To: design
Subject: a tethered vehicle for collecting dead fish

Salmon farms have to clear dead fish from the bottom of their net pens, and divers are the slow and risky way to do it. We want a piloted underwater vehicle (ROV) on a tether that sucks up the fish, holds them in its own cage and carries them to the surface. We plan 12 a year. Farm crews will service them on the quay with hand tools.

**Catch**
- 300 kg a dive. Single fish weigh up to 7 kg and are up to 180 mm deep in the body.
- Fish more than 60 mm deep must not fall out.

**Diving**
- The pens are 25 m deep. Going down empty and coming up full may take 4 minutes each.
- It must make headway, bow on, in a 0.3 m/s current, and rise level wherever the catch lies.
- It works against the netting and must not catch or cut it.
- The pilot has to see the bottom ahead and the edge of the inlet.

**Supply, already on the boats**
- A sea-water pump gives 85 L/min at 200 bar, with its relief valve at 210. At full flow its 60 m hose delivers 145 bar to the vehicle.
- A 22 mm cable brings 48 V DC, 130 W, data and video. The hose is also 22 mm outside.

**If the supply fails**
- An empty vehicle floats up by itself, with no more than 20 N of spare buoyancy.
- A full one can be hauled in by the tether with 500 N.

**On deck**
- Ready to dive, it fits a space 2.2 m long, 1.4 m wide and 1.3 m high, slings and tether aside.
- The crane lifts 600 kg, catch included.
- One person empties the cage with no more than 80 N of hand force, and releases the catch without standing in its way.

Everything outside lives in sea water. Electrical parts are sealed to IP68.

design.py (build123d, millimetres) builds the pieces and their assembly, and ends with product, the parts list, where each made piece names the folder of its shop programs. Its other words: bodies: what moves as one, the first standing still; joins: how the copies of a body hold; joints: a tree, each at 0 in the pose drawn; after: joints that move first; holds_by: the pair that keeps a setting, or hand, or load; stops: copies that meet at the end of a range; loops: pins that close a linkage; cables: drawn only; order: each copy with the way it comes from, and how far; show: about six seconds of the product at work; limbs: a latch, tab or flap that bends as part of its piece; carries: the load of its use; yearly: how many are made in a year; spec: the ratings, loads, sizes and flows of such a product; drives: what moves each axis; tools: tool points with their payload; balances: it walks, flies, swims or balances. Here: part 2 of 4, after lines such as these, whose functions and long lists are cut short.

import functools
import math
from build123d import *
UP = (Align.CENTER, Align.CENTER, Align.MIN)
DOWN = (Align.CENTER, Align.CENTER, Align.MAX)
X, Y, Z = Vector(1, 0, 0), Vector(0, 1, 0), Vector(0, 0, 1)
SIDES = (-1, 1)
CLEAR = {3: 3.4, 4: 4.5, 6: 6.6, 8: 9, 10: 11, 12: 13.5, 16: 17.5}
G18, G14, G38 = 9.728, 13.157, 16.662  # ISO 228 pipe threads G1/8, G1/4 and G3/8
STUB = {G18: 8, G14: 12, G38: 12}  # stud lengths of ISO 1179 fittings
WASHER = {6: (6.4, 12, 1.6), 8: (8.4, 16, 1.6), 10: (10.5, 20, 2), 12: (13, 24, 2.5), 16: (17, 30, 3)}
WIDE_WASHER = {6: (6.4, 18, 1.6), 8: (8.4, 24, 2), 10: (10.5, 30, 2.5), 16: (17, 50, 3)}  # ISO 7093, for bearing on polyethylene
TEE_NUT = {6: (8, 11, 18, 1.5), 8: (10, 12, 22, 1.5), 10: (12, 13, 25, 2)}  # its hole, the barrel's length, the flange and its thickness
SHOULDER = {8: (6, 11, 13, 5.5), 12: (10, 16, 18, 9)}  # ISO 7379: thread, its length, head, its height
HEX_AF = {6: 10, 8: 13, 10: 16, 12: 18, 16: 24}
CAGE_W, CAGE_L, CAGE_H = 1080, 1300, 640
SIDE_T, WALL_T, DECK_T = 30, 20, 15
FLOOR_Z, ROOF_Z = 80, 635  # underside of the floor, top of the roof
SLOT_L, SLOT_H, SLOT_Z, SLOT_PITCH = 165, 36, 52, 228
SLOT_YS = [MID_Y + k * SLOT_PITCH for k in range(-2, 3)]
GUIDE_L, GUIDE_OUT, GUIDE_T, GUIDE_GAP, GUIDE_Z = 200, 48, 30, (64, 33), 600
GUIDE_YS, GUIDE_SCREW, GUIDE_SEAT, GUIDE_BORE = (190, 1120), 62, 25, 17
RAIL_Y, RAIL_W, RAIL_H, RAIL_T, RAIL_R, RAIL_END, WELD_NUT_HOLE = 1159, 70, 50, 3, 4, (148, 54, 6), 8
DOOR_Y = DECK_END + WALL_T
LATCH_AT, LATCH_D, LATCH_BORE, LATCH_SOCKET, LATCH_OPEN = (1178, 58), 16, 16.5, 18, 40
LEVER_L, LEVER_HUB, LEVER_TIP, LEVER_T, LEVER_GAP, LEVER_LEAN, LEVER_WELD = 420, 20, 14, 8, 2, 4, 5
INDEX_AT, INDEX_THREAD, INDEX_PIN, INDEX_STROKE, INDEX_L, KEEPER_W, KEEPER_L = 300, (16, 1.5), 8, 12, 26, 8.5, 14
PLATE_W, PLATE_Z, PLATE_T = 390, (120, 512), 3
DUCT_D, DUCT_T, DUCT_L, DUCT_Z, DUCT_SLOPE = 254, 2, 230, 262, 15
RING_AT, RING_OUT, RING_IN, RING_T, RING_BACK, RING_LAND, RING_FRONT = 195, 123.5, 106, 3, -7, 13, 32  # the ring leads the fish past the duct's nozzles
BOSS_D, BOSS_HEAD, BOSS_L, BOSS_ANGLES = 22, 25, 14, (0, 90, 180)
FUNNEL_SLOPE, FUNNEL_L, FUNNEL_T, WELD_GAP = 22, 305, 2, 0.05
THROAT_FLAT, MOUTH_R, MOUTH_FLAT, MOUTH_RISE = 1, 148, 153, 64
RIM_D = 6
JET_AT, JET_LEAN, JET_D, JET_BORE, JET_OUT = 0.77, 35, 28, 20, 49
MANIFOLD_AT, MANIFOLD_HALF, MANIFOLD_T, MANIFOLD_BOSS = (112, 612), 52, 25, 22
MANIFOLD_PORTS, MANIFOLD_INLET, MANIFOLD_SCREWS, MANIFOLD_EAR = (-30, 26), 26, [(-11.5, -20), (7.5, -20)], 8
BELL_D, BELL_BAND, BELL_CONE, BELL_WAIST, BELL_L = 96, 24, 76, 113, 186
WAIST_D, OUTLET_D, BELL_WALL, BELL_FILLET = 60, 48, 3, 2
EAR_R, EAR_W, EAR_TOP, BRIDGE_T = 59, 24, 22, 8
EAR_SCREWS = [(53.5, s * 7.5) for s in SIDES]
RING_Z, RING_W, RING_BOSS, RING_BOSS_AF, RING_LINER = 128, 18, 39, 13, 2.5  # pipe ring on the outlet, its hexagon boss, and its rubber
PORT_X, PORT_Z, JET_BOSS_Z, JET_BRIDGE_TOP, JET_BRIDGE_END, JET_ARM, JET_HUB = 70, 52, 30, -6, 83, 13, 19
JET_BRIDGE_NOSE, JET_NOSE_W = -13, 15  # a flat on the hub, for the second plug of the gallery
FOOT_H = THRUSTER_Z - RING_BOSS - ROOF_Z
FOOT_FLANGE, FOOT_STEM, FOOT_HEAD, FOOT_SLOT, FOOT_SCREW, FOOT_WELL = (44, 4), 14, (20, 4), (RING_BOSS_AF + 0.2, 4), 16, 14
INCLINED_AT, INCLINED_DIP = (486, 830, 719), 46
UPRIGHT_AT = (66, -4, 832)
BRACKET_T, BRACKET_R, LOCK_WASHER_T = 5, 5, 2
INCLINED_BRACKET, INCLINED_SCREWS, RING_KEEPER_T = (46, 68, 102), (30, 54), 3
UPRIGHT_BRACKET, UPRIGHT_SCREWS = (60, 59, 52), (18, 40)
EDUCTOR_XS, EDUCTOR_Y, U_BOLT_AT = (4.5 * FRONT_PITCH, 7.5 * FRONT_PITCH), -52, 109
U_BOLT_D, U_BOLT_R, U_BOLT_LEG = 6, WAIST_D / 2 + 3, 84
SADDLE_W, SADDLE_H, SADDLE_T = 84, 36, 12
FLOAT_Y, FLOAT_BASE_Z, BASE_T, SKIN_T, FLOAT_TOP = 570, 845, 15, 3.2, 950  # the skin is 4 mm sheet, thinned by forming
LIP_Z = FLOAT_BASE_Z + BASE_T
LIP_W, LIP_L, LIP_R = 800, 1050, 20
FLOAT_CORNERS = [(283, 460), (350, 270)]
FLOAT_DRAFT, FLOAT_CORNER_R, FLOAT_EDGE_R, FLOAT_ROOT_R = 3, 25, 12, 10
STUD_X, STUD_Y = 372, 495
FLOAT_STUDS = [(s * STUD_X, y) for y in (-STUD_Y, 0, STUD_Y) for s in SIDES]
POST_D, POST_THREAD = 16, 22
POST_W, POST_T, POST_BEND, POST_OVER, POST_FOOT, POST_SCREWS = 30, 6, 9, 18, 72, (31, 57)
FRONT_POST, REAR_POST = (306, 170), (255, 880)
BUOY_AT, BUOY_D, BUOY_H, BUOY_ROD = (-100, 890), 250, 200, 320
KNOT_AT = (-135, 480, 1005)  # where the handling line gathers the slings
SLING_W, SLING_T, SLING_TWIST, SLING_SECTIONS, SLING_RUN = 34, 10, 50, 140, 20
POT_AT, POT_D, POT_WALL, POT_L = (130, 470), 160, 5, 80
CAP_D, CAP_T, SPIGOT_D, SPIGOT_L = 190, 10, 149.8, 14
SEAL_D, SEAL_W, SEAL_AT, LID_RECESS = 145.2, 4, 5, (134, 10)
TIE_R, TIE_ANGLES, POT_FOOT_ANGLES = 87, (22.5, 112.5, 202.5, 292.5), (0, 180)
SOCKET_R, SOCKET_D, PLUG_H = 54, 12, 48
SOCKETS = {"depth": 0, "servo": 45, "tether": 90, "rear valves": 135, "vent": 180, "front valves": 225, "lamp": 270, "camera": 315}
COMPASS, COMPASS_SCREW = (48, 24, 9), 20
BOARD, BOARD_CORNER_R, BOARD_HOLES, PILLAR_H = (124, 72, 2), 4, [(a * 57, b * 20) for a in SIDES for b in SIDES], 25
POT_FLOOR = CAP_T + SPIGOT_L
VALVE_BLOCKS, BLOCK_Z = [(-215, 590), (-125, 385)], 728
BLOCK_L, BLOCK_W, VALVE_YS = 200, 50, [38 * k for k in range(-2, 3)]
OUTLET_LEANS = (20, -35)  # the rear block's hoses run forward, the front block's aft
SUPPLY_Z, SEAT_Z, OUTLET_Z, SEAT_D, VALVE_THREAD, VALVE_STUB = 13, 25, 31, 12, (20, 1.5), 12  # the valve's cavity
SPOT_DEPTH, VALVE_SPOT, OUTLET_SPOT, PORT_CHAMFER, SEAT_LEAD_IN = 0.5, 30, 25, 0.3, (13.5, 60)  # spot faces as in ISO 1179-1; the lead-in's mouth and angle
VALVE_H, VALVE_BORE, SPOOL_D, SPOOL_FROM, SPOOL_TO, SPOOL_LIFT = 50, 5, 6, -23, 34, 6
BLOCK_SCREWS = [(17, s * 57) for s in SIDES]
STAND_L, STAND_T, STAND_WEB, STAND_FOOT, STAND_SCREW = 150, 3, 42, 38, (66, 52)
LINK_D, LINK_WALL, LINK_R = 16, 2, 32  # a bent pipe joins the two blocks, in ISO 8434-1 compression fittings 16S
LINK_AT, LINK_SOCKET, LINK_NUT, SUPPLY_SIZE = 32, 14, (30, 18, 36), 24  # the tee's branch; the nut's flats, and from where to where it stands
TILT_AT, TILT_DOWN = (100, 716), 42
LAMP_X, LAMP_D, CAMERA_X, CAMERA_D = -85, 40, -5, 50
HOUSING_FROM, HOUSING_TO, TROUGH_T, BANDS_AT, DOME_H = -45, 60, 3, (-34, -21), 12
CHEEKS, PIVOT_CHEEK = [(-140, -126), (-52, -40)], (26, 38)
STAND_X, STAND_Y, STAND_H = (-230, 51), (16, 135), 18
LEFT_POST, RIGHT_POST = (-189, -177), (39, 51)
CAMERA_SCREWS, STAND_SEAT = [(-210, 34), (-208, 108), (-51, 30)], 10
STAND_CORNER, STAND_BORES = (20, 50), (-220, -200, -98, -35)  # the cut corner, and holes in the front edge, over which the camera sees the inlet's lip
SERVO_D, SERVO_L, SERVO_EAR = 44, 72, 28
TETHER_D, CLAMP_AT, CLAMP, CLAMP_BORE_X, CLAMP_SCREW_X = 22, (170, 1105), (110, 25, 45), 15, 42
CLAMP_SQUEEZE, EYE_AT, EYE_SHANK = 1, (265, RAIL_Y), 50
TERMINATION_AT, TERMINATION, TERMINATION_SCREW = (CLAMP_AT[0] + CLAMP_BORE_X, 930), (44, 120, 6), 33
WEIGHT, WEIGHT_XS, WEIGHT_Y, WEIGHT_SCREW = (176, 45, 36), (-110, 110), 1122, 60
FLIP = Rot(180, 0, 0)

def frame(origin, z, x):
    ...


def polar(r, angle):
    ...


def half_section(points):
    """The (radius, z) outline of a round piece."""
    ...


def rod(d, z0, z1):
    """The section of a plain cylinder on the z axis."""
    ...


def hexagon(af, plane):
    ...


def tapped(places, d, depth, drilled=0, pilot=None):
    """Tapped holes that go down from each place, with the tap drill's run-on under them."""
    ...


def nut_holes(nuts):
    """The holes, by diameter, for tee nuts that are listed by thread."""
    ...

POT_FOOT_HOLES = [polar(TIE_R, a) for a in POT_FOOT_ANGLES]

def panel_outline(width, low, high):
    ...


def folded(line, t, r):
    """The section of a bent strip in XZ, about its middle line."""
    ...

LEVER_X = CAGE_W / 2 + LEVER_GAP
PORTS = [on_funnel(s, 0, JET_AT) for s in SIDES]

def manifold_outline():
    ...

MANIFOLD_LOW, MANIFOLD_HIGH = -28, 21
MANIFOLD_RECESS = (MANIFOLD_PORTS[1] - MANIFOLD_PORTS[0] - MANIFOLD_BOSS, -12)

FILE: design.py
MANIFOLD_MOUTHS = [
    frame((-MANIFOLD_HALF, 0, MANIFOLD_T / 2), -X, -Y),
    *[frame((x, MANIFOLD_LOW, MANIFOLD_T / 2), -Y, X) for x in MANIFOLD_PORTS],
    frame((MANIFOLD_HALF, 0, MANIFOLD_T / 2), X, -Y),
    frame((MANIFOLD_INLET, MANIFOLD_HIGH, MANIFOLD_T / 2), Y, -Z),
]
MANIFOLD_DEPTHS = [MANIFOLD_HALF + 2, -MANIFOLD_LOW, -MANIFOLD_LOW, MANIFOLD_HALF + 2, MANIFOLD_HIGH]
PORT_THREAD = 14


def recess_outline():
    with BuildSketch() as outline:
        with Locations((sum(MANIFOLD_PORTS) / 2, MANIFOLD_RECESS[1])):
            RectangleRounded(MANIFOLD_RECESS[0], 26, 4.5, align=(Align.CENTER, Align.MAX))
    return outline.sketch


def make_manifold():
    with BuildPart() as manifold:
        extrude(manifold_outline(), MANIFOLD_T)
        extrude(Pos(0, 0, MANIFOLD_EAR) * recess_outline(), MANIFOLD_T, mode=Mode.SUBTRACT)
        for mouth, depth in zip(MANIFOLD_MOUTHS, MANIFOLD_DEPTHS):
            tapped([mouth], G14, PORT_THREAD, depth)
        with Locations(*MANIFOLD_SCREWS):
            Hole(CLEAR[6] / 2)
    return manifold.part


# ---------------------------------------------------------------- thrusters and eductors


DRAFT = 0.01  # a little over half a degree
BELL_OUTSIDE = [
    (BELL_D / 2, 0), (BELL_D / 2 - DRAFT * BELL_BAND, BELL_BAND), (BELL_D / 2 - 1.3, BELL_BAND + 4),
    *[(WAIST_D / 2 + DRAFT * (U_BOLT_AT - 5 - z), z) for z in (BELL_CONE, BELL_WAIST)],
    *[(OUTLET_D / 2 + DRAFT * (RING_Z - 6 - z), z) for z in (RING_Z - RING_W / 2, BELL_L)],
]
BELL_BORE = [
    (BELL_D / 2 - BELL_WALL, 0), (BELL_D / 2 - BELL_WALL - 0.4, BELL_BAND + 2), (WAIST_D / 2 - BELL_WALL + 0.3, BELL_CONE - 1), (WAIST_D / 2 - BELL_WALL - 0.1, BELL_WAIST - 1),
    (OUTLET_D / 2 - BELL_WALL + 0.3, RING_Z - RING_W / 2 - 1), (OUTLET_D / 2 - BELL_WALL - 0.9, BELL_L),
]


def bell_notch():
    """The bridge's seat in the rim."""
    with BuildPart() as notch:
        with BuildSketch():
            Rectangle(EAR_R + 0.8, EAR_W + 1.6, align=(Align.MIN, Align.CENTER))
        extrude(amount=BRIDGE_T, taper=3)
    return notch.part


def bell_ear():
    """A foot with two gussets, and two bosses for the bridge's screws."""
    with BuildPart() as ear:
        with BuildSketch(Plane.XY.offset(BRIDGE_T)):
            with Locations((EAR_R, 0)):
                Rectangle(26, EAR_W, align=(Align.MAX, Align.CENTER))
        extrude(amount=48, taper=0.6)
        split(bisect_by=Plane((EAR_R, 0, EAR_TOP + 4), z_dir=(1.25, 0, 1)), keep=Keep.BOTTOM)
        with BuildSketch(Plane.XY.offset(BRIDGE_T + BELL_WALL)):
            with Locations((EAR_R, 0)):
                Rectangle(60, EAR_W - 2 * BELL_WALL)
        extrude(amount=50, taper=-0.6, mode=Mode.SUBTRACT)
        with Locations(*[(x, y, BRIDGE_T) for x, y in EAR_SCREWS]):
            Cone(4.2, 4, EAR_TOP - BRIDGE_T, align=UP)
    return ear.part


def bell_section(points):
    """Rounded where the cone, the waist and the outlet meet."""
    with BuildSketch(Plane.XZ) as section:
        Polygon((0, 0), *points, (0, BELL_L), align=None)
        fillet([v for v in section.vertices() if BELL_CONE - 2 < v.Y < RING_Z], BELL_FILLET)
    return section.sketch


@functools.cache
def make_bell():
    outside, bore, ear = bell_section(BELL_OUTSIDE), bell_section(BELL_BORE), bell_ear()
    with BuildPart() as bell:
        revolve(outside, Axis.Z)
        add(ear)
        revolve(bore, Axis.Z, mode=Mode.SUBTRACT)
        add(bell_notch(), mode=Mode.SUBTRACT)
        with Locations(*[(x, y, BRIDGE_T) for x, y in EAR_SCREWS]):
            Cone(3.6 / 2, 3.3 / 2, EAR_TOP - BRIDGE_T, align=UP, mode=Mode.SUBTRACT)
    return bell.part


JET_GALLERY_Z, JET_GALLERY_D, JET_PLUG_DRILL = (JET_BRIDGE_TOP + BRIDGE_T) / 2, 7.5, 13
# The nozzle's seat, the port, and the two ends of the gallery, which is drilled 50 deep from each
JET_MOUTHS = [
    (frame((0, 0, JET_BOSS_Z), Z, X), 6), (frame((PORT_X, 0, PORT_Z), Z, X), G18),
    (frame((JET_BRIDGE_END, 0, JET_GALLERY_Z), X, Y), G18), (frame((JET_BRIDGE_NOSE, 0, JET_GALLERY_Z), -X, Y), G18),
]
JET_TAPS = (10, 11, 9.5, 9.5)
JET_DEPTHS = (JET_BOSS_Z - JET_GALLERY_Z, PORT_Z - JET_GALLERY_Z, JET_PLUG_DRILL, JET_PLUG_DRILL)
JET_GALLERY_ENDS, JET_GALLERY_DEPTH = [mouth for mouth, _ in JET_MOUTHS[2:]], (JET_BRIDGE_END - JET_BRIDGE_NOSE) / 2 + 2
JET_BOSSES = [(0, 8, JET_BOSS_Z), (PORT_X, 8.5, PORT_Z)]  # x, radius, top


def jet_bridge_outline():
    half = EAR_W / 2
    side = [(EAR_R - 14 - half, 0), (EAR_R - 14, half), (EAR_R + 1, half), (JET_BRIDGE_END, JET_HUB / 2)]
    with BuildSketch() as outline:
        Circle(JET_HUB / 2)
        split(bisect_by=Plane.YZ)
        Polygon((JET_BRIDGE_NOSE, -JET_NOSE_W / 2), (0, -JET_HUB / 2), (0, JET_HUB / 2), (JET_BRIDGE_NOSE, JET_NOSE_W / 2), align=None)
        Rectangle(EAR_R, JET_ARM, align=(Align.MIN, Align.CENTER))
        Polygon(*[(x, -y) for x, y in side], *side[:0:-1], align=None)
        fillet([v for v in outline.vertices() if abs(abs(v.Y) - JET_ARM / 2) < 0.01], 4.2)
    return outline.sketch


def make_jet_bridge():
    """One arm carries water from the port over the bell's rim to a jet on its axis."""
    with BuildPart() as bridge:
        extrude(Pos(0, 0, JET_BRIDGE_TOP) * jet_bridge_outline(), BRIDGE_T - JET_BRIDGE_TOP)
        for x, r, top in JET_BOSSES:
            with Locations((x, 0)):
                Cylinder(r, top, align=UP)
        with Locations(*EAR_SCREWS):
            Hole(CLEAR[4] / 2)
        for (mouth, d), tap, depth in zip(JET_MOUTHS, JET_TAPS, JET_DEPTHS):
            tapped([mouth], d, tap, depth)  # waterways
        with Locations(*JET_GALLERY_ENDS):
            Hole(JET_GALLERY_D / 2, JET_GALLERY_DEPTH)
    return bridge.part


def make_u_bolt():
    with BuildPart() as bolt:
        with BuildLine() as path:
            Line((-U_BOLT_R, U_BOLT_LEG), (-U_BOLT_R, 0))
            ThreePointArc((-U_BOLT_R, 0), (0, -U_BOLT_R), (U_BOLT_R, 0))
            Line((U_BOLT_R, 0), (U_BOLT_R, U_BOLT_LEG))
        with BuildSketch(Plane((-U_BOLT_R, U_BOLT_LEG, 0), z_dir=Y)):
            Circle(U_BOLT_D / 2)
        sweep(path=path.wire())
    return bolt.part


def saddle_outline():
    with BuildSketch() as outline:
        add(panel_outline(SADDLE_W, -EDUCTOR_Y - SADDLE_H, -EDUCTOR_Y))
        fillet(outline.vertices(), 3)
        Circle(WAIST_D / 2, mode=Mode.SUBTRACT)
    return outline.sketch


def make_saddle():
    with BuildPart() as saddle:
        extrude(saddle_outline(), SADDLE_T)
        with Locations(*[frame((s * U_BOLT_R, -EDUCTOR_Y, SADDLE_T / 2), Y, X) for s in SIDES]):
            Hole(CLEAR[6] / 2)
    return saddle.part


FOOT_TOP, FOOT_NECK = FOOT_H + FOOT_SLOT[1], FOOT_H - FOOT_HEAD[1]


def make_thruster_foot():
    """Two screws set its heading on the roof, and its slot takes the flats of the pipe ring's boss."""
    (flange, t), stem, head = FOOT_FLANGE, FOOT_STEM / 2, FOOT_HEAD[0] / 2
    with BuildPart() as foot:
        revolve(half_section([(0, 0), (flange / 2, 0), (flange / 2, t), (stem, t), (stem, FOOT_NECK), (head, FOOT_NECK), (head, FOOT_TOP), (0, FOOT_TOP)]), Axis.Z)
        with Locations((0, 0, FOOT_H)):
            Box(flange, *FOOT_SLOT, align=UP, mode=Mode.SUBTRACT)
        Hole(CLEAR[8] / 2)
        with Locations(*[(s * FOOT_SCREW, 0) for s in SIDES]):
            Hole(CLEAR[6] / 2)
    return foot.part


RING_SEAT_R = OUTLET_D / 2 + RING_LINER - 0.4


def make_pipe_ring():
    """A split ring for 48 mm pipe with its two screws; the M8 boss points along +x."""
    with BuildPart() as ring:
        Cylinder(RING_SEAT_R + 2, RING_W)
        Box(7, 80, 14)
        with Locations(*[frame((0, s * 34, 0), X, Y) for s in SIDES]):
            Cylinder(4.5, 14)
        extrude(hexagon(RING_BOSS_AF, Plane(frame((RING_BOSS, 0, 0), X, Z))), 20 - RING_BOSS)
        with Locations(frame((RING_BOSS, 0, 0), X, Y)):
            Hole(8 / 2, 12)
        Hole(RING_SEAT_R)
    return ring.part


def make_ring_liner():
    """Drawn free; the ring squeezes it by 0.4, which takes up the bell's draft."""
    with BuildPart() as liner:
        Cylinder(RING_SEAT_R, RING_W)
        Hole(RING_SEAT_R - RING_LINER)
    return liner.part


def angle_line(foot, leg):
    return [(foot, BRACKET_T / 2), (BRACKET_T / 2, BRACKET_T / 2), (BRACKET_T / 2, leg)]


def angle_bracket(width, foot, leg, screws, eye_z, eye_d=CLEAR[8], screw_d=CLEAR[6]):
    """The foot lies on z = 0 along +x; what it carries bears on the face x = 0."""
    t = BRACKET_T
    with BuildPart() as bracket:
        extrude(folded(angle_line(foot, leg), t, BRACKET_R), width / 2, both=True)
        with Locations(*screws):
            Hole(screw_d / 2, 2 * t)
        with Locations(frame((0, 0, eye_z), X, Y)):
            Hole(eye_d / 2, 2 * t)
    return bracket.part


INCLINED_FOOT = [(x, 0) for x in INCLINED_SCREWS]
UPRIGHT_FOOT = [(UPRIGHT_SCREWS[1], s * UPRIGHT_SCREWS[0]) for s in SIDES]
UPRIGHT_TOP = LIP_Z + SKIN_T + BRACKET_T


def make_inclined_bracket():
    return angle_bracket(*INCLINED_BRACKET, INCLINED_FOOT, INCLINED_AT[2] - ROOF_Z)


def make_ring_keeper():
    """Flush with the inclined bracket's top, it takes the ring's boss and sets the bell's dip; for the other side it is turned over"""
    with BuildPart() as keeper:
        with BuildSketch():
            RectangleRounded(INCLINED_BRACKET[0] - 6, 2 * (ROOF_Z + INCLINED_BRACKET[2] - INCLINED_AT[2]), 2)
            RegularPolygon(RING_BOSS_AF / 2 + 0.15, 6, major_radius=False, rotation=-INCLINED_DIP, mode=Mode.SUBTRACT)
        extrude(amount=RING_KEEPER_T)
    return keeper.part


def make_upright_bracket():
    return angle_bracket(*UPRIGHT_BRACKET, UPRIGHT_FOOT, UPRIGHT_TOP - UPRIGHT_AT[2])


# ---------------------------------------------------------------- float

UPRIGHT_Y = FLOAT_Y - UPRIGHT_AT[1] - RING_BOSS - UPRIGHT_SCREWS[1]
UPRIGHT_HOLES = [(-end * UPRIGHT_AT[0] + s * UPRIGHT_SCREWS[0], end * UPRIGHT_Y) for end in SIDES for s in SIDES]
BUOY_HOLE = (BUOY_AT[0], BUOY_AT[1] - FLOAT_Y)
FLOAT_H = FLOAT_TOP - LIP_Z


def float_plan(inset, z=0):
    corners = FLOAT_CORNERS[::-1] + [(-x, y) for x, y in FLOAT_CORNERS]
    with BuildSketch(Plane.XY.offset(z)) as plan:
        Polygon(*corners, *[(-x, -y) for x, y in corners], align=None)
        if inset:
            offset(amount=-inset, kind=Kind.INTERSECTION)
        fillet(plan.vertices(), FLOAT_CORNER_R - inset)
    return plan.sketch


def float_body(wall, margin=0):
    """The hump on its flange: the outside for wall = 0, the forming tool for the skin's thickness."""
    root, top = SKIN_T - wall, FLOAT_H - wall
    lean = math.tan(math.radians(FLOAT_DRAFT))
    with BuildPart() as body:
        extrude(float_plan(wall - (FLOAT_H - root) * lean, root), top - root, taper=FLOAT_DRAFT)
        fillet(body.edges().group_by(Axis.Z)[-1], FLOAT_EDGE_R - 0.8 * wall)
        with Locations((0, 0, root)):
            Box(LIP_W + 2 * margin, LIP_L + 2 * margin, 20, align=DOWN)
        fillet(body.faces().filter_by(Plane.XY).sort_by(Axis.Z)[1].inner_wires()[0].edges(), FLOAT_ROOT_R + wall)
    return body.part


def lip_outline():
    with BuildSketch() as outline:
        RectangleRounded(LIP_W, LIP_L, LIP_R)
    return outline.sketch


LIP_HOLES = {CLEAR[10]: FLOAT_STUDS, CLEAR[6]: UPRIGHT_HOLES}
TOP_HOLES = {CLEAR[12]: [BUOY_HOLE], 6: [(s * 250, 420) for s in SIDES]}  # the buoy's rod and two vents


def make_float_skin():
    outside, inside = float_body(0, 10), float_body(SKIN_T, 20)
    with BuildPart() as skin:
        add(outside)
        add(inside, mode=Mode.SUBTRACT)
        extrude(lip_outline(), FLOAT_H + 10, both=True, mode=Mode.INTERSECT)
        for d, holes in (LIP_HOLES | TOP_HOLES).items():
            with Locations(*holes):
                Hole(d / 2)
    return skin.part


CORE_INSET, CORE_EDGE_R, CORE_BORE, CORE_END, CORE_TONGUE = 4, 10, 24, 260, 160
CORE_H = FLOAT_H - SKIN_T


def core_outline():
    """It ends where the vehicle trims level, but for a tongue under the buoy; the skin behind it floods."""
    with BuildSketch() as outline:
        add(float_plan(CORE_INSET))
        split(bisect_by=Plane.XZ.offset(-CORE_END), keep=Keep.TOP)
        with Locations((BUOY_HOLE[0], 0)):
            Rectangle(CORE_TONGUE, BUOY_HOLE[1] + CORE_TONGUE / 2, align=(Align.CENTER, Align.MIN))
        fillet([v for v in outline.vertices() if v.Y > CORE_END - 1], 22)
    return outline.sketch


def make_float_core():
    """Rigid cross-linked PVC buoyancy foam, 100 kg/m3, rated for 90 m (9 bar) and crushing at 21 bar; it is listed as foam"""
    with BuildPart() as core:
        extrude(core_outline(), CORE_H)
        fillet(core.edges().group_by(Axis.Z)[-1], CORE_EDGE_R)
        with Locations(BUOY_HOLE):
            Hole(CORE_BORE / 2)
    return core.part


BASE_WINDOWS = [(x, y) for x in (-160, 160) for y in (-335, -95, 145)]
BASE_WINDOW, PAD_PLAY = (300, 220, 40), 0.5  # each is filled with foam
BASE_CHAMFER, BASE_NUTS = 6, {6: UPRIGHT_HOLES}
FLOOD_D, FLOOD_HOLES = 35, [(s * 230, 350) for s in SIDES]  # the room behind the core floods and drains through them
BASE_DRILLED = {CLEAR[10]: FLOAT_STUDS, CLEAR[12]: [BUOY_HOLE], FLOOD_D: FLOOD_HOLES, **nut_holes(BASE_NUTS)}


def base_outline():
    """Narrower than the lip, with an ear under each stud and bracket."""
    with BuildSketch() as outline:
        Rectangle(LIP_W - 80, LIP_L - 80)
        with Locations(*[(x - math.copysign(22, x), y - math.copysign(20, y) * bool(y)) for x, y in FLOAT_STUDS]):
            Rectangle(100, 100)
        with Locations(*[(-end * (UPRIGHT_AT[0] - 30), end * (LIP_L / 2 - 40)) for end in SIDES]):
            Rectangle(170, 80)
        fillet(outline.vertices(), LIP_R - 1)
    return outline.sketch


def make_float_base():
    """Of the skin's plastic, so that the two can be bonded and carry the lift to the studs as one box."""
    with BuildPart() as base:
        extrude(base_outline(), BASE_T)
        chamfer(base.edges().group_by(Axis.Z)[0], BASE_CHAMFER)
        with BuildSketch():
            with Locations(*BASE_WINDOWS):
                RectangleRounded(*BASE_WINDOW)
            for d, holes in BASE_DRILLED.items():
                with Locations(*holes):
                    Circle(d / 2)
        extrude(amount=BASE_T, mode=Mode.SUBTRACT)
    return base.part


def pad_outline():
    with BuildSketch() as outline:
        RectangleRounded(*[size - 2 * PAD_PLAY for size in BASE_WINDOW[:2]], BASE_WINDOW[2] - PAD_PLAY)
    return outline.sketch


def make_float_pad():
    """Of the core's foam, and glued under it"""
    with BuildPart() as pad:
        extrude(pad_outline(), BASE_T)
    return pad.part


POST_H = FLOAT_BASE_Z - ROOF_Z
MIDDLE_POST_H = POST_H - 2 * WIDE_WASHER[10][2]
FRONT_REACH = math.dist(FRONT_POST, (STUD_X, FLOAT_Y - STUD_Y))
REAR_REACH = math.dist(REAR_POST, (STUD_X, FLOAT_Y + STUD_Y))


def post_line(reach):
    low, high = POST_T / 2, POST_H - POST_T / 2
    return [(-POST_FOOT, low), (0, low), (0, high), (reach + POST_OVER, high)]


def bent_post(reach):
    """A flat bar that stands on a bolted foot and reaches along +x under the lip, where a bolt stands in it as a stud."""
    with BuildPart() as post:
        extrude(folded(post_line(reach), POST_T, POST_BEND), POST_W / 2, both=True)
        with Locations(*[(-x, 0) for x in POST_SCREWS]):
            Hole(CLEAR[8] / 2, 2 * POST_T)
        with Locations((reach, 0, POST_H)):
            Hole(10 / 2, 2 * POST_T)
    return post.part


def make_front_post():
    return bent_post(FRONT_REACH)


def make_rear_post():
    return bent_post(REAR_REACH)


def make_middle_post():
    with BuildPart() as post:
        Cylinder(POST_D / 2, MIDDLE_POST_H, align=UP)
        chamfer(post.edges().filter_by(GeomType.CIRCLE), 0.5)
        tapped([FLIP, Pos(0, 0, MIDDLE_POST_H)], 10, POST_THREAD, POST_THREAD + 5)
    return post.part


BUOY_SEAT = BUOY_H - 30


def make_buoy():
    with BuildPart() as buoy:
        with BuildSketch(Plane.XZ) as section:
            Rectangle(BUOY_D / 2, BUOY_H, align=Align.MIN)
            fillet(section.vertices().group_by(Axis.X)[-1], 88)
        revolve(axis=Axis.Z)
        with Locations((0, 0, BUOY_H)):
            CounterBoreHole(14 / 2, 36 / 2, BUOY_H - BUOY_SEAT)
    return buoy.part


def sling(slot_y, guide_y, lip_y, edge_y, knot, bight):
    """Under the floor, out through the slots, up through the guides and over the float to the knot.

    Let out to the crane's hook, the legs stand clear of the float and carry the cage by its side walls.
    Until then the slack lies on the float as a bight
    """
    wall, top, rise, low = CAGE_W / 2, FLOAT_TOP + SLING_T / 2, lip_y - guide_y, SLOT_Z - SLOT_H / 2 + SLING_T / 2 + 2
    side = [
        (150, slot_y, low), (380, slot_y, low + 3), (wall - 30, slot_y, SLOT_Z - 3), (wall + 12, slot_y, SLOT_Z + 6), (wall + 48, slot_y + 8, 125), (wall + 72, (slot_y + guide_y) / 2, 290),
        (wall + 45, guide_y, 470), (wall + 20, guide_y, GUIDE_Z - 30), (wall + 16, guide_y, GUIDE_Z + 15), (wall + 4, guide_y + 0.13 * rise, 668),
        (wall - 58, guide_y + rise / 2, 770), (LIP_W / 2 + 10, lip_y, LIP_Z + 18), (366, (lip_y + edge_y) / 2, top - 3), (325, edge_y, top + 8),
    ]
    left = [(-x, y, z) for x, y, z in side]
    over = [(knot + left[-1]) / 2, knot, *[(x, y, top + 2 + z) for x, y, z in bight]]
    path = Edge.make_spline([(-0.5, slot_y, low), *left, *over, *side[::-1], (0.5, slot_y, low)])
    sections = []
    for k in range(SLING_SECTIONS + 1):
        at, along = path @ (k / SLING_SECTIONS), path % (k / SLING_SECTIONS)
        twist = SLING_TWIST * min(1, max(0, at.Z - 70) / 120, max(0, FLOAT_TOP + 6 - at.Z) / 90)
        lying = min(1, max(0, 325 - abs(at.X)) / 80) * (at.Z > LIP_Z)
        ahead = Vector(along.X, lying * along.Y, along.Z)
        with BuildSketch(Plane(frame(at, ahead, Z.cross(ahead) if lying else Y) * Rot(0, 0, twist))) as section:
            SlotOverall(SLING_W, SLING_T)
        sections.append(section.sketch)
    with BuildPart() as band:
        for k in range(0, SLING_SECTIONS, SLING_RUN):
            loft(sections[k:k + SLING_RUN + 1])
        with BuildSketch(Plane.YZ):
            with Locations((slot_y, low)):
                SlotOverall(SLING_W + 4, SLING_T + 4)  # its two eyes, shackled together after threading
        extrude(amount=20, both=True)
    return band.part


def make_front_sling():
    bight = [(-70, 460, 44), (-55, 385, 16), (-120, 320, 3), (-190, 240, 0), (-150, 160, 0), (-30, 145, 0), (80, 140, 0), (170, 145, 0), (215, 200, 0), (165, 252, 0), (60, 250, 0), (0, 295, 0), (15, 370, 0), (90, 385, 0), (200, 335, 1)]
    return sling(SLOT_YS[0], GUIDE_YS[0], 290, 280, Vector(KNOT_AT) + Z * (SLING_T + 2), bight)


def make_rear_sling():
    bight = [(-70, 530, 28), (-55, 610, 8), (-20, 700, 1), (70, 795, 0), (160, 828, 0), (210, 780, 0), (175, 715, 0), (85, 675, 0), (42, 615, 0), (75, 562, 0), (145, 578, 0), (225, 628, 1)]
    return sling(SLOT_YS[-1], GUIDE_YS[1], 890, 680, Vector(KNOT_AT) + Y * 15 - Z * (SLING_T + 2), bight)


# ---------------------------------------------------------------- junction pot

TIES = [polar(TIE_R, a) for a in TIE_ANGLES]
LID_TIES, LID_SOCKETS = [(x, -y) for x, y in TIES], [polar(SOCKET_R, -a) for a in SOCKETS.values()]
COMPASS_SCREWS = [(s * COMPASS_SCREW, 0) for s in SIDES]
LID_TAPS, LID_TAP = COMPASS_SCREWS + BOARD_HOLES, (7.5, 10)
ANODE_STUD, ANODE_TAP = 7, (8.5, 11)
CAP_PROFILE = [
    (CAP_D / 2 - 1, 0), (CAP_D / 2, 1), (CAP_D / 2, CAP_T), (SPIGOT_D / 2, CAP_T), (SPIGOT_D / 2, CAP_T + SEAL_AT), (SEAL_D / 2, CAP_T + SEAL_AT),
    (SEAL_D / 2, CAP_T + SEAL_AT + SEAL_W), (SPIGOT_D / 2, CAP_T + SEAL_AT + SEAL_W), (SPIGOT_D / 2, POT_FLOOR - 1.5), (SPIGOT_D / 2 - 0.8, POT_FLOOR),
]
LID_T = POT_FLOOR - LID_RECESS[1]


def make_pot_base():
    with BuildPart() as base:
        revolve(half_section([(0, 0), *CAP_PROFILE, (0, POT_FLOOR)]), Axis.Z)
        for d, holes in ((6, TIES), (CLEAR[6], POT_FOOT_HOLES)):
            with Locations(*holes):
                Hole(d / 2)
    return base.part


def make_pot_lid():
    """Drawn with its wet face on z = 0."""
    with BuildPart() as lid:
        revolve(half_section([(0, 0), *CAP_PROFILE, (LID_RECESS[0] / 2, POT_FLOOR), (LID_RECESS[0] / 2, LID_T), (0, LID_T)]), Axis.Z)
        with Locations(*LID_TIES):
            Hole(CLEAR[6] / 2)
        with Locations(*LID_SOCKETS):
            Hole(SOCKET_D / 2)
        tapped([FLIP], 6, *ANODE_TAP)
        tapped([(x, y, LID_T) for x, y in LID_TAPS], 3, *LID_TAP)
    return lid.part


POT_LEAD_IN = (1, 2.5)


def make_pot_tube():
    out, bore, (dr, dz) = POT_D / 2, POT_D / 2 - POT_WALL, POT_LEAD_IN
    with BuildPart() as tube:
        revolve(half_section([(bore + dr, 0), (out, 0), (out, POT_L), (bore + dr, POT_L), (bore, POT_L - dz), (bore, dz)]), Axis.Z)
    return tube.part


def make_node_board():
    with BuildPart() as board:
        with BuildSketch():
            RectangleRounded(*BOARD[:2], BOARD_CORNER_R)
            with Locations(*BOARD_HOLES):
                Circle(3.2 / 2, mode=Mode.SUBTRACT)
        extrude(amount=BOARD[2])
    return board.part


def make_compass():
    """A potted module on an aluminium sole, with a lug at each end."""
    with BuildPart() as module:
        Box(*COMPASS[:2], 3, align=UP)
        Box(2 * COMPASS_SCREW - 10, *COMPASS[1:], align=UP)
        with Locations(*COMPASS_SCREWS):
            Hole(CLEAR[3] / 2)
    return module.part


def make_pillar():
    with BuildPart() as pillar:
        extrude(hexagon(5.5, Plane.XY), PILLAR_H)
        revolve(rod(3, -6, 0), Axis.Z)
        tapped([(0, 0, PILLAR_H)], 3, 8)
    return pillar.part


def make_connector():
    """A bulkhead socket with its straight plug, locking sleeve and boot."""
    with BuildPart() as connector:
        revolve(rod(SOCKET_D, -LID_T - 2, 0), Axis.Z)
        extrude(hexagon(19, Plane.XY), 6)
        revolve(half_section([(0, 6), (10, 6), (10, 24), (8, 25), (8, 36), (5.5, PLUG_H), (0, PLUG_H)]), Axis.Z)
    return connector.part


def make_lid_fitting(height):
    """The depth sensor, or the shorter vacuum-test plug."""
    with BuildPart() as fitting:
        revolve(rod(SOCKET_D, -LID_T - 2, 0), Axis.Z)
        extrude(hexagon(19, Plane.XY), 6)
        revolve(rod(16, 6, height), Axis.Z)
    return fitting.part


def make_anode():
    with BuildPart() as anode:
        Cone(20, 16, 16, align=UP)
        revolve(rod(6, -ANODE_STUD, 0), Axis.Z)
    return anode.part


def make_o_ring():
    with BuildPart() as ring:
        Torus((145 + 3) / 2, 3 / 2)
    return ring.part


# ---------------------------------------------------------------- valves

VALVE_Z, OUTLET_X = BLOCK_W - SPOT_DEPTH, BLOCK_W / 2 - SPOT_DEPTH
VALVE_SEATS = [Pos(0, y, VALVE_Z) for y in VALVE_YS]
# The last valve has an outlet on each side, for bells that stand far apart.
BLOCK_OUTLETS = [frame((s * OUTLET_X, y, OUTLET_Z), s * X, -Z) for s, y in [*[(-1, y) for y in VALVE_YS], (1, VALVE_YS[-1])]]
BLOCK_ENDS = [frame((0, s * BLOCK_L / 2, SUPPLY_Z), s * Y, X) for s in SIDES]
VALVE_TAP, BLOCK_TAP = 14, (12, 16)


def lead_in(places, mouth, angle=90):
    """A countersink at each place."""
    with Locations(*places):
        Cone(0, mouth / 2, mouth / 2 / math.tan(math.radians(angle / 2)), align=DOWN, mode=Mode.SUBTRACT)


def make_valve_block():
    """Both ends are faced, and each port on the bar's sides has a spot face, for the seals of plugs, fittings and valves."""
    with BuildPart() as block:
        Box(BLOCK_W, BLOCK_L, BLOCK_W, align=UP)
        for places, d in ((VALVE_SEATS, VALVE_SPOT), (BLOCK_OUTLETS, OUTLET_SPOT)):
            with Locations(*places):
                Cylinder(d / 2, SPOT_DEPTH, align=UP, mode=Mode.SUBTRACT)
        tapped(BLOCK_ENDS, G38, PORT_THREAD, BLOCK_L / 2 + 1)  # waterways
        tapped(VALVE_SEATS, VALVE_THREAD[0], VALVE_TAP, VALVE_Z - SEAT_Z, pilot=VALVE_THREAD[0] - VALVE_THREAD[1])
        with Locations(*VALVE_SEATS):
            Hole(SEAT_D / 2, VALVE_Z - SUPPLY_Z)
        lead_in([(0, y, SEAT_Z) for y in VALVE_YS], *SEAT_LEAD_IN)
        tapped(BLOCK_OUTLETS, G14, PORT_THREAD, OUTLET_X)
        for places, d in ((BLOCK_ENDS, G38), (VALVE_SEATS, VALVE_THREAD[0]), (BLOCK_OUTLETS, G14)):
            lead_in(places, d + 2 * PORT_CHAMFER)
        tapped([Pos(x, y) * FLIP for x, y in BLOCK_SCREWS], 6, *BLOCK_TAP)
    return block.part


STAND_RISE = BLOCK_Z - ROOF_Z
STAND_LINE = [(-BLOCK_W / 2, -STAND_T / 2), (STAND_WEB, -STAND_T / 2), (STAND_WEB, STAND_T / 2 - STAND_RISE), (STAND_WEB + STAND_FOOT, STAND_T / 2 - STAND_RISE)]


def make_valve_stand():
    """A Z section under the block, whose underside is z = 0."""
    t = STAND_T
    with BuildPart() as stand:
        extrude(folded(STAND_LINE, t, t), STAND_L / 2, both=True)
        with Locations(*BLOCK_SCREWS, *[(STAND_SCREW[0], s * STAND_SCREW[1], -STAND_RISE) for s in SIDES]):
            Hole(CLEAR[6] / 2, 2 * t)
    return stand.part


VALVE_LEAD, SPOOL_PIN = (28, 28), (3, VALVE_H + 3)


def make_solenoid_valve():
    """Water comes in at the nose and leaves by the cross holes."""
    nose, way, bore, guide, lifted = SEAT_Z - VALVE_Z - 4.5, VALVE_BORE / 2, SPOOL_D / 2 + 0.03, SPOOL_PIN[0] / 2 + 0.05, SPOOL_TO + SPOOL_LIFT
    with BuildPart() as valve:
        revolve(half_section([(0, nose), (SEAT_D / 2, nose), (SEAT_D / 2, -VALVE_STUB), (VALVE_THREAD[0] / 2, -VALVE_STUB), (VALVE_THREAD[0] / 2, 0), (0, 0)]), Axis.Z)
        extrude(hexagon(24, Plane.XY), 7)
        revolve(half_section([(0, 7), (17, 7), (17, 44), (8, 44), (8, VALVE_H), (0, VALVE_H)]), Axis.Z)
        with Locations((VALVE_LEAD[0] - 8, 0, VALVE_LEAD[1])):
            Box(16, 18, 18)
        revolve(half_section([(0, nose), (way, nose), (way, SPOOL_FROM), (bore, SPOOL_FROM), (bore, lifted), (guide, lifted), (guide, VALVE_H), (0, VALVE_H)]), Axis.Z, mode=Mode.SUBTRACT)
        with Locations(frame((0, 0, OUTLET_Z - VALVE_Z), X, Y)):
            Hole(way, SEAT_D)
    return valve.part

def make_valve_spool():
    """Its pin stands out of the coil and shows how far it is open."""
    with BuildPart() as spool:
        revolve(rod(SPOOL_D, SPOOL_FROM, SPOOL_TO), Axis.Z)
        revolve(rod(SPOOL_PIN[0], SPOOL_TO, SPOOL_PIN[1]), Axis.Z)
    return spool.part


def hose_end(place, size):
    """A swivel nut and a crimped ferrule, along the place's z."""
    with Locations(place):
        add(extrude(hexagon(size + 3, Plane.XY), 13, mode=Mode.PRIVATE))
        Cylinder(size / 2 - 2, 18, align=UP)
    with Locations(place * Pos(0, 0, 16)):
        Cylinder(size / 2, 28, align=UP)


HOSE_END, ELBOW_Z, ELBOW_X, TEE_RISE, SWEEP_R = 44, 18, 10, 27, 14


def make_hose_fitting(thread, size, straight=False, branch=False):
    """A male stud with a hose end in line, one to the side along +x, or both."""
    with BuildPart() as fitting:
        revolve(rod(thread, -STUB[thread], 0), Axis.Z)
        extrude(hexagon(size + 3, Plane.XY), 6)
        rise = TEE_RISE if branch else 6
        if branch:
            Cylinder(size / 2, rise, align=UP)
            with Locations(frame((0, 0, ELBOW_Z), X, Y)):
                Cylinder(size / 2 - 2, ELBOW_X, align=UP)
            hose_end(frame((ELBOW_X, 0, ELBOW_Z), X, Y), size)
            with Locations(frame((0, 0, ELBOW_Z), X, Y)):
                Cylinder(size / 5, ELBOW_X + HOSE_END, align=UP, mode=Mode.SUBTRACT)
        if straight:
            hose_end(Pos(0, 0, rise) * Rot(0, 0, 30), size)
        revolve(rod(size / 2, -STUB[thread], rise + HOSE_END if straight else ELBOW_Z + 4), Axis.Z, mode=Mode.SUBTRACT)
    return fitting.part


NOSE_L = 9  # of a male thread that takes a swivel nut
ADAPTOR_END, NUT_AT, NUT_FLATS = 15, (7, 20), {G18: 14, G14: 19}
SWEPT_END = (SWEEP_R + 34, NUT_AT[1] + 2 + SWEEP_R)


def make_elbow():
    """A male stud with a lock nut, and a male nose to the side along +x: it turns in a radius of 20, and the hose end goes on afterwards."""
    with BuildPart() as elbow:
        revolve(rod(G14, -STUB[G14], 0), Axis.Z)
        extrude(hexagon(NUT_FLATS[G14], Plane.XY), 6)
        Box(16, 16, ELBOW_Z + 8, align=UP)
        with Locations(frame((0, 0, ELBOW_Z), X, Y)):
            Cylinder(G14 / 2, ELBOW_X + NOSE_L, align=UP)
            Cylinder(3.2, ELBOW_X + NOSE_L, align=UP, mode=Mode.SUBTRACT)
        revolve(rod(8, -STUB[G14], ELBOW_Z + 4), Axis.Z, mode=Mode.SUBTRACT)
    return elbow.part


def make_hose_end():
    with BuildPart() as end:
        hose_end(Pos(), 16)
        tapped([FLIP], G14, NOSE_L)
        Hole(3.2)
    return end.part


UNION_L, UNION_FLATS = 60, [(19, 0, 13), (17, 17, 27), (19, 40, 56)]  # across each hexagon, and from where to where it stands


def make_union():
    """It carries the hose on the duct's top clear of the duct: a swivel nut at one end, and a nose at the other."""
    with BuildPart() as union:
        revolve(rod(G14, 0, UNION_L + NOSE_L), Axis.Z)
        for flats, low, high in UNION_FLATS:
            extrude(hexagon(flats, Plane.XY.offset(low)), high - low)
        tapped([FLIP], G14, NOSE_L)
        Hole(3.2)
    return union.part


def make_adaptor(thread):
    """A stud for the port and a nose for a swivel nut, in line: it screws home within its own hexagon."""
    with BuildPart() as adaptor:
        revolve(rod(thread, -STUB[thread], ADAPTOR_END), Axis.Z)
        extrude(hexagon(NUT_FLATS[thread], Plane.XY), 6)
        Hole(round(thread / 2) / 2)
    return adaptor.part


def make_swivel_nut(thread, size):
    """It is captive on its swept elbow, and is all that turns to draw the elbow onto the adaptor; z = 0 is the port's face."""
    with BuildPart() as nut:
        extrude(hexagon(NUT_FLATS[thread], Plane.XY.offset(NUT_AT[0])), NUT_AT[1] - NUT_AT[0])
        revolve(rod(thread, NUT_AT[0], ADAPTOR_END + 3), Axis.Z, mode=Mode.SUBTRACT)
        Hole(size / 2 - 2.9)
    return nut.part


def make_swept_elbow(thread, size):
    """A collar that seats on the adaptor, a bend and a crimped ferrule; z = 0 is the port's face."""
    with BuildPart() as elbow:
        revolve(rod(thread - 0.6, ADAPTOR_END, ADAPTOR_END + 3), Axis.Z)
        with BuildLine(Plane.XZ) as path:
            FilletPolyline((0, ADAPTOR_END), (0, SWEPT_END[1]), SWEPT_END, radius=SWEEP_R)
        line = path.wire()
        with BuildSketch(Plane.XY.offset(ADAPTOR_END)):
            Circle(size / 2 - 3)
        sweep(path=line)
        with Locations(frame((SWEPT_END[0], 0, SWEPT_END[1]), X, Y)):
            Cylinder(size / 2, 30, align=DOWN)
        with BuildSketch(Plane.XY.offset(ADAPTOR_END)):
            Circle(size / 2 - 4.5)
        sweep(path=line, mode=Mode.SUBTRACT)
    return elbow.part


LINK_BORE, LINK_STOP = LINK_D - 2 * LINK_WALL, LINK_NUT[2] - LINK_SOCKET
LINK_LEGS = (VALVE_BLOCKS[1][0] - VALVE_BLOCKS[0][0] - LINK_STOP, VALVE_BLOCKS[0][1] - VALVE_BLOCKS[1][1] + LINK_AT - LINK_STOP)


def pipe_end(place):
    """A compression nut on its nose, with the socket for the link pipe, along the place's z."""
    flats, low, high = LINK_NUT
    with Locations(place):
        Cylinder(SUPPLY_SIZE / 2 - 1, low, align=UP)
        add(extrude(hexagon(flats, Plane.XY.offset(low)), high - low, mode=Mode.PRIVATE))
        Cylinder(LINK_BORE / 2, high, align=UP, mode=Mode.SUBTRACT)
    with Locations(place * Pos(0, 0, LINK_STOP)):
        Cylinder(LINK_D / 2, LINK_SOCKET, align=UP, mode=Mode.SUBTRACT)


SUPPLY_RISE = LINK_AT + 16


def make_supply_fitting(tee):
    """The tee takes the supply hose in line and the link pipe along +x; the straight coupling takes the pipe's other end."""
    with BuildPart() as fitting:
        revolve(rod(G38, -STUB[G38], 0), Axis.Z)
        extrude(hexagon(SUPPLY_SIZE + 3, Plane.XY), 8)
        if tee:
            Cylinder(SUPPLY_SIZE / 2, SUPPLY_RISE, align=UP)
            hose_end(Pos(0, 0, SUPPLY_RISE) * Rot(0, 0, 30), SUPPLY_SIZE)
        pipe_end(frame((0, 0, LINK_AT), X, Y) if tee else Pos())
        revolve(rod(LINK_BORE, -STUB[G38], SUPPLY_RISE + HOSE_END), Axis.Z, mode=Mode.SUBTRACT)
    return fitting.part


def make_link_pipe():
    """From the tee along +x, then along -y to the front block."""
    with BuildPart() as pipe:
        with BuildLine() as path:
            FilletPolyline((0, 0), (LINK_LEGS[0], 0), (LINK_LEGS[0], -LINK_LEGS[1]), radius=LINK_R)
        with BuildSketch(Plane.YZ):
            Circle(LINK_D / 2)
            Circle(LINK_BORE / 2, mode=Mode.SUBTRACT)
        sweep(path=path.wire())
    return pipe.part


def make_plug(thread, head):
    with BuildPart() as plug:
        revolve(rod(thread, -STUB[thread], 0), Axis.Z)
        Cylinder(head / 2, 3, align=UP)
        extrude(hexagon(head / 2.5, Plane.XY.offset(3)), -4, mode=Mode.SUBTRACT)
    return plug.part


# ---------------------------------------------------------------- camera


def make_camera_stand():
    """In place on the roof, which is z = 0."""
    y, z = TILT_AT[0], TILT_AT[1] - ROOF_Z
    with BuildPart() as stand:
        with BuildSketch():
            with Locations((sum(STAND_X) / 2, sum(STAND_Y) / 2)):
                RectangleRounded(STAND_X[1] - STAND_X[0], STAND_Y[1] - STAND_Y[0], 6)
            with Locations((sum((CHEEKS[0][0], PIVOT_CHEEK[0])) / 2, STAND_Y[1] + 10)):
                RectangleRounded(PIVOT_CHEEK[0] - CHEEKS[0][0] + 8, 2 * (STAND_Y[1] - 33), 8, mode=Mode.SUBTRACT)
            Polygon((STAND_CORNER[0], STAND_Y[0]), (STAND_X[1], STAND_Y[0]), (STAND_X[1], STAND_CORNER[1]), align=None, mode=Mode.SUBTRACT)
        extrude(amount=STAND_H)
        with Locations(*[frame((x, STAND_Y[0], STAND_H / 2), -Y, X) for x in STAND_BORES]):
            Hole(8 / 2, 8)
        for (x0, x1), front in ((LEFT_POST, 42), (RIGHT_POST, 64)):
            with BuildSketch(Plane.YZ.offset(x0)) as post:
                Polygon((front, STAND_H), (STAND_Y[1] - 6, STAND_H), (STAND_Y[1], z - 20), (STAND_Y[1], z + 16), (front, z + 16), align=None)
                fillet(post.vertices().group_by(Axis.Y)[-1], 6)
            extrude(amount=x1 - x0)
        with Locations(frame((LEFT_POST[1], y, z), X, Y)):
            Cylinder(13, CHEEKS[0][0] - 1 - LEFT_POST[1], align=UP)
            Hole(8.3 / 2, 40)
        with Locations(frame((RIGHT_POST[1], y, z), X, Y)):
            Hole(20.3 / 2, 15)
            with Locations(*[(s * SERVO_EAR, 0) for s in SIDES]):
                Hole(3.5 / 2, 15)
        with Locations(*[(a, b, STAND_H) for a, b in CAMERA_SCREWS]):
            CounterBoreHole(CLEAR[6] / 2, (WIDE_WASHER[6][1] + 1) / 2, STAND_H - STAND_SEAT)
    return stand.part


def d_shaft(d, plane):
    with BuildSketch(plane) as section:
        Circle(d / 2)
        with Locations((0, d / 2)):
            Rectangle(d, 3, mode=Mode.SUBTRACT)
    return section.sketch


PIVOT, INSERT = frame((CHEEKS[0][0], 0, 0), -X, Y), (7, 10)


def make_camera_cradle():
    """About the tilt axis x; the lenses look along +z."""
    with BuildPart() as cradle:
        for x0, x1 in CHEEKS:
            with BuildSketch(Plane.YZ.offset(x0)) as cheek:
                Polygon((-16, -60), (8, -60), (16, -20), (16, 58), (-16, 66), align=None)
                fillet(cheek.vertices(), 4)
            extrude(amount=x1 - x0)
        with BuildSketch(Plane.YZ.offset(PIVOT_CHEEK[0])):
            RectangleRounded(32, 44, 8)
        extrude(amount=PIVOT_CHEEK[1] - PIVOT_CHEEK[0])
        for x1, z1 in ((PIVOT_CHEEK[0], 14), (CAMERA_X, 50)):
            with Locations((CHEEKS[0][1], -15, -14)):
                Box(x1 - CHEEKS[0][1], 7, z1 + 14, align=Align.MIN)
        for x, d in ((LAMP_X, LAMP_D), (CAMERA_X, CAMERA_D)):
            with Locations((x, 0, HOUSING_FROM + 2)):
                Cylinder(d / 2 + TROUGH_T, 95, arc_size=180, rotation=(0, 0, 180), align=(Align.CENTER, Align.MIN, Align.MIN))
                Cylinder(d / 2, 200, mode=Mode.SUBTRACT)
        with Locations(PIVOT):
            Hole(INSERT[0] / 2, INSERT[1] + 2)  # for a heat-set insert
        extrude(d_shaft(10.2, Plane.YZ.offset(PIVOT_CHEEK[1])), PIVOT_CHEEK[0] + 2 - PIVOT_CHEEK[1], mode=Mode.SUBTRACT)
    return cradle.part


HOUSING_PLUG = (18, HOUSING_FROM - 11)


def make_housing(d):
    """The camera or the lamp, with a right-angle plug at the back."""
    r = d / 2
    with BuildPart() as housing:
        revolve(half_section([(0, HOUSING_FROM), (r - 2, HOUSING_FROM), (r, HOUSING_FROM + 2), (r, HOUSING_TO - 7), (r + 2, HOUSING_TO - 7), (r + 2, HOUSING_TO + 3), (r, HOUSING_TO + 5), (r - 5, HOUSING_TO + 5), (r - 5, HOUSING_TO), (0, HOUSING_TO)]), Axis.Z)
        revolve(rod(16, HOUSING_PLUG[1] - 7, HOUSING_FROM), Axis.Z)
        with Locations(frame((0, 0, HOUSING_PLUG[1]), Y, X)):
            Cylinder(5, HOUSING_PLUG[0], align=UP)
    return housing.part


def make_glass(d, dome=0):
    """The lamp's port is flat, the camera's domed."""
    r, rim = d / 2 - 5, HOUSING_TO + 4
    with BuildPart() as glass:
        revolve(rod(2 * r, HOUSING_TO, rim), Axis.Z)
        if dome:
            with BuildSketch(Plane.XZ):
                with BuildLine():
                    Polyline((0, HOUSING_TO + dome), (0, rim), (r, rim))
                    TangentArc((0, HOUSING_TO + dome), (r, rim), tangent=(1, 0))
                make_face()
            revolve(axis=Axis.Z)
    return glass.part


def make_band(d):
    """A worm-drive band round a housing and its trough."""
    with BuildPart() as band:
        with BuildSketch():
            Circle(d / 2 + 0.7)
            with Locations((0, -TROUGH_T / 2)):
                Circle(d / 2 + TROUGH_T + 1.2)
            with Locations((0, d / 2 + 5)):
                Rectangle(20, 9)
            Circle(d / 2, mode=Mode.SUBTRACT)
            with Locations(Rot(0, 0, 180)):
                Circle(d / 2 + TROUGH_T, arc_size=180, align=(Align.CENTER, Align.MIN), mode=Mode.SUBTRACT)
        extrude(amount=6, both=True)
    return band.part


SERVO_PLUG = (SERVO_D / 2 + 14, SERVO_L - 14)


def make_servo_case():
    """Its flange bears on z = 0 and the output points to -z."""
    with BuildPart() as case:
        with BuildSketch():
            SlotCenterToCenter(2 * SERVO_EAR, 14)
            Circle(SERVO_D / 2)
        extrude(amount=8)
        revolve(half_section([(0, -3), (10, -3), (10, 0), (SERVO_D / 2, 0), (SERVO_D / 2, SERVO_L - 2), (SERVO_D / 2 - 2, SERVO_L), (0, SERVO_L)]), Axis.Z)
        with Locations(frame((0, 0, SERVO_PLUG[1]), Y, X)):
            Cylinder(7, SERVO_PLUG[0], align=UP)
        revolve(rod(10.1, -3, 20), Axis.Z, mode=Mode.SUBTRACT)
        with Locations(*[(s * SERVO_EAR, 0) for s in SIDES]):
            Hole(CLEAR[4] / 2, 9)
    return case.part


def make_servo_output():
    with BuildPart() as output:
        revolve(rod(10, -12, 19.9), Axis.Z)
        extrude(d_shaft(10, Plane.XY.offset(-12)), -10)
    return output.part


# ---------------------------------------------------------------- tether and trim


def clamp_outline():
    with BuildSketch() as outline:
        Rectangle(*CLAMP[:2], align=(Align.CENTER, Align.MIN))
        fillet(outline.vertices().group_by(Axis.Y)[0], 4)
        with Locations(*[(s * CLAMP_BORE_X, CLAMP[1]) for s in SIDES]):
            Circle((TETHER_D - CLAMP_SQUEEZE) / 2, mode=Mode.SUBTRACT)
    return outline.sketch


def make_tether_clamp():
    with BuildPart() as clamp:
        extrude(clamp_outline(), CLAMP[2])
        with Locations(*[frame((s * CLAMP_SCREW_X, CLAMP[1], CLAMP[2] / 2), Y, X) for s in SIDES]):
            Hole(CLEAR[8] / 2)
    return clamp.part


def make_termination():
    """The tether's cores are potted to a thin whip in it; it lies along y on its foot."""
    d, length, foot = TERMINATION
    with BuildPart() as body:
        with Locations(frame((0, -length / 2, CLAMP[1]), Y, X)):
            add(revolve(half_section([(0, 0), (8, 0), (d / 2, 20), (d / 2, length - 20), (TETHER_D / 2 + 3, length), (0, length)]), Axis.Z, mode=Mode.PRIVATE))
        with BuildSketch():
            RectangleRounded(2 * TERMINATION_SCREW + 18, 40, 6)
        extrude(amount=foot)
        with Locations(*[(s * TERMINATION_SCREW, 0) for s in SIDES]):
            Hole(CLEAR[6] / 2)
    return body.part


def make_eye_bolt():
    with BuildPart() as eye:
        revolve(rod(16, -EYE_SHANK, 0), Axis.Z)
        Cone(17.5, 13, 13, align=UP)
        with Locations(frame((0, 0, 32), X, Y)):
            Torus(24.5, 7)
    return eye.part


def make_trim_weight():
    with BuildPart() as weight:
        with BuildSketch():
            RectangleRounded(*WEIGHT[:2], 6)
        extrude(amount=WEIGHT[2])
        with Locations(*[(s * WEIGHT_SCREW, 0) for s in SIDES]):
            Hole(CLEAR[6] / 2)
    return weight.part


# ---------------------------------------------------------------- standard parts


def make_cap_screw(d, length):
    head = {3: 5.5, 6: 10, 8: 13}[d]
    with BuildPart() as screw:
        revolve(half_section([(0, -length), (d / 2, -length), (d / 2, 0), (head / 2, 0), (head / 2, d), (0, d)]), Axis.Z)
        extrude(hexagon({3: 2.5, 6: 5, 8: 6}[d], Plane.XY.offset(d)), -0.55 * d, mode=Mode.SUBTRACT)
    return screw.part


def make_hex_bolt(d, length):
    with BuildPart() as bolt:
        revolve(rod(d, -length, 0), Axis.Z)
        extrude(hexagon(HEX_AF[d], Plane.XY), {6: 4, 8: 5.3, 10: 6.4}[d])
    return bolt.part


def make_button_screw(length):
    with BuildPart() as screw:
        revolve(half_section([(0, -length), (3, -length), (3, 0), (5.25, 0), (5.25, 0.5), (4.75, 1.3), (2.1, 3.3), (0, 3.3)]), Axis.Z)
        extrude(hexagon(3.4, Plane.XY.offset(3.3)), -2, mode=Mode.SUBTRACT)
    return screw.part


def make_tapping_screw(length):
    with BuildPart() as screw:
        revolve(half_section([(0, -length), (0.4, -length), (2.1, 3.4 - length), (2.1, 0), (4, 0), (4, 2), (2.6, 3.5), (0, 3.5)]), Axis.Z)
    return screw.part


def make_shoulder_screw(d, length):
    thread, stub, head, height = SHOULDER[d]
    with BuildPart() as screw:
        revolve(half_section([(0, -length - stub), (thread / 2, -length - stub), (thread / 2, -length), (d / 2, -length), (d / 2, 0), (head / 2, 0), (head / 2, height), (0, height)]), Axis.Z)
        extrude(hexagon(d / 2, Plane.XY.offset(height)), -0.4 * d, mode=Mode.SUBTRACT)
    return screw.part


def make_stud(d, length):
    with BuildPart() as stud:
        revolve(rod(d, -length, 0), Axis.Z)
    return stud.part


def make_lock_nut(d):
    flats, height = {6: (5.2, 7), 10: (8.4, 11.4), 12: (10.8, 14.4), 16: (14.8, 19.6)}[d]
    with BuildPart() as nut:
        extrude(hexagon(HEX_AF[d], Plane.XY), flats)
        revolve(half_section([(0, flats), (0.47 * HEX_AF[d], flats), (0.4 * HEX_AF[d], height), (0, height)]), Axis.Z)
        Hole(d / 2)
    return nut.part


def make_dome_nut():
    with BuildPart() as nut:
        extrude(hexagon(HEX_AF[10], Plane.XY), 8)
        Cylinder(7.6, 12.4, align=UP)
        with Locations((0, 0, 12.4)):
            Sphere(7.6)
        Hole(10 / 2, 12)
    return nut.part


def make_tee_nut(d):
    """The flange stands on z = 0, and the knurled barrel goes down into the panel."""
    hole, length, flange, t = TEE_NUT[d]
    r = hole / 2 + 0.04
    with BuildPart() as nut:
        revolve(half_section([(d / 2, -length), (r - 0.4, -length), (r, 0.8 - length), (r, 0), (flange / 2, 0), (flange / 2, t), (d / 2, t)]), Axis.Z)
    return nut.part


WELD_NUT = (11, 5, 0.6)  # DIN 929 M6: across the flats, its height, and that of its pilot


def make_weld_nut():
    flats, height, pilot = WELD_NUT
    with BuildPart() as nut:
        extrude(hexagon(flats, Plane.XY), height)
        revolve(rod(WELD_NUT_HOLE - 0.1, -pilot, 0), Axis.Z)
        Hole(6 / 2)
    return nut.part


def make_washer(d, wide=False):
    bore, outside, t = (WIDE_WASHER if wide else WASHER)[d]
    with BuildPart() as washer:
        Cylinder(outside / 2, t, align=UP)
        Hole(bore / 2)
    return washer.part


def make_lock_washer():
    with BuildPart() as pair:
        Cylinder(13.5 / 2, LOCK_WASHER_T, align=UP)
        Hole(8.7 / 2)
    return pair.part


def make_insert():
    with BuildPart() as insert:
        Cylinder(INSERT[0] / 2, INSERT[1], align=DOWN)
        Hole(6 / 2)
    return insert.part


# ---------------------------------------------------------------- places

FRONT = frame((0, WALL_T, 0), -Y, X)
DOOR = frame((0, DOOR_Y, 0), -Y, X)
DUCT = frame((0, -PLATE_T, DUCT_Z), -Y, X) * Rot(DUCT_SLOPE, 0, 0)
RING = DUCT * Pos(0, 0, RING_AT)
FUNNEL = DUCT * Pos(0, 0, DUCT_L) * Rot(FUNNEL_SLOPE - DUCT_SLOPE, 0, 0) * Pos(0, 0, WELD_GAP)
MOUTH = FUNNEL * Pos(0, MOUTH_RISE, FUNNEL_L + RIM_D / 2)
BOSSES = [RING * frame((*polar(DUCT_D / 2 - DUCT_T, a), 0), polar(1, a), -Z) for a in BOSS_ANGLES]
BOSS_ELBOWS = [RING * frame((*polar(DUCT_D / 2 - DUCT_T + BOSS_L, a), 0), polar(1, a), Y if a != 90 else -X) for a in BOSS_ANGLES]
JETS = [FUNNEL * port * Rot(0, 90 - JET_LEAN, 0) * Rot(0, 0, 180) for port in PORTS]
JET_ELBOWS = [jet * Pos(0, 0, JET_OUT) * Rot(0, 0, turn) for jet, turn in zip(JETS, (-90, 30))]
MANIFOLD = frame((MANIFOLD_AT[0], 0, MANIFOLD_AT[1]), -Y, X)
MANIFOLD_FITTINGS = [MANIFOLD * mouth for mouth in MANIFOLD_MOUTHS]
FLOAT = Pos(0, FLOAT_Y, LIP_Z)
SHAFT = frame((0, *LATCH_AT), X, Y)
LEVER = SHAFT * Pos(0, 0, LEVER_X) * Rot(0, 0, 90 - LEVER_LEAN)
INDEX = LEVER * Pos(INDEX_AT, 0, LEVER_T)
GUIDES = [frame((s * CAGE_W / 2, y, GUIDE_Z - GUIDE_T / 2), Z, -s * Y) for s in SIDES for y in GUIDE_YS]
BLOCKS = [Pos(x, y, BLOCK_Z) for x, y in VALVE_BLOCKS]
VALVES = [block * seat for block in BLOCKS for seat in VALVE_SEATS]
OUTLETS = [[block * outlet * Rot(0, 0, lean) for outlet in BLOCK_OUTLETS] for block, lean in zip(BLOCKS, OUTLET_LEANS)]
SUPPLY_PORTS = [block * BLOCK_ENDS[1] for block in BLOCKS]
ELBOWS = [*BOSS_ELBOWS, *JET_ELBOWS, MANIFOLD_FITTINGS[4]]
NOSES = [place * frame((ELBOW_X, 0, ELBOW_Z), X, Y) for place in ELBOWS]
UNION, HOSE_ENDS = NOSES[1], [nose * Pos(0, 0, UNION_L * (k == 1)) for k, nose in enumerate(NOSES)]
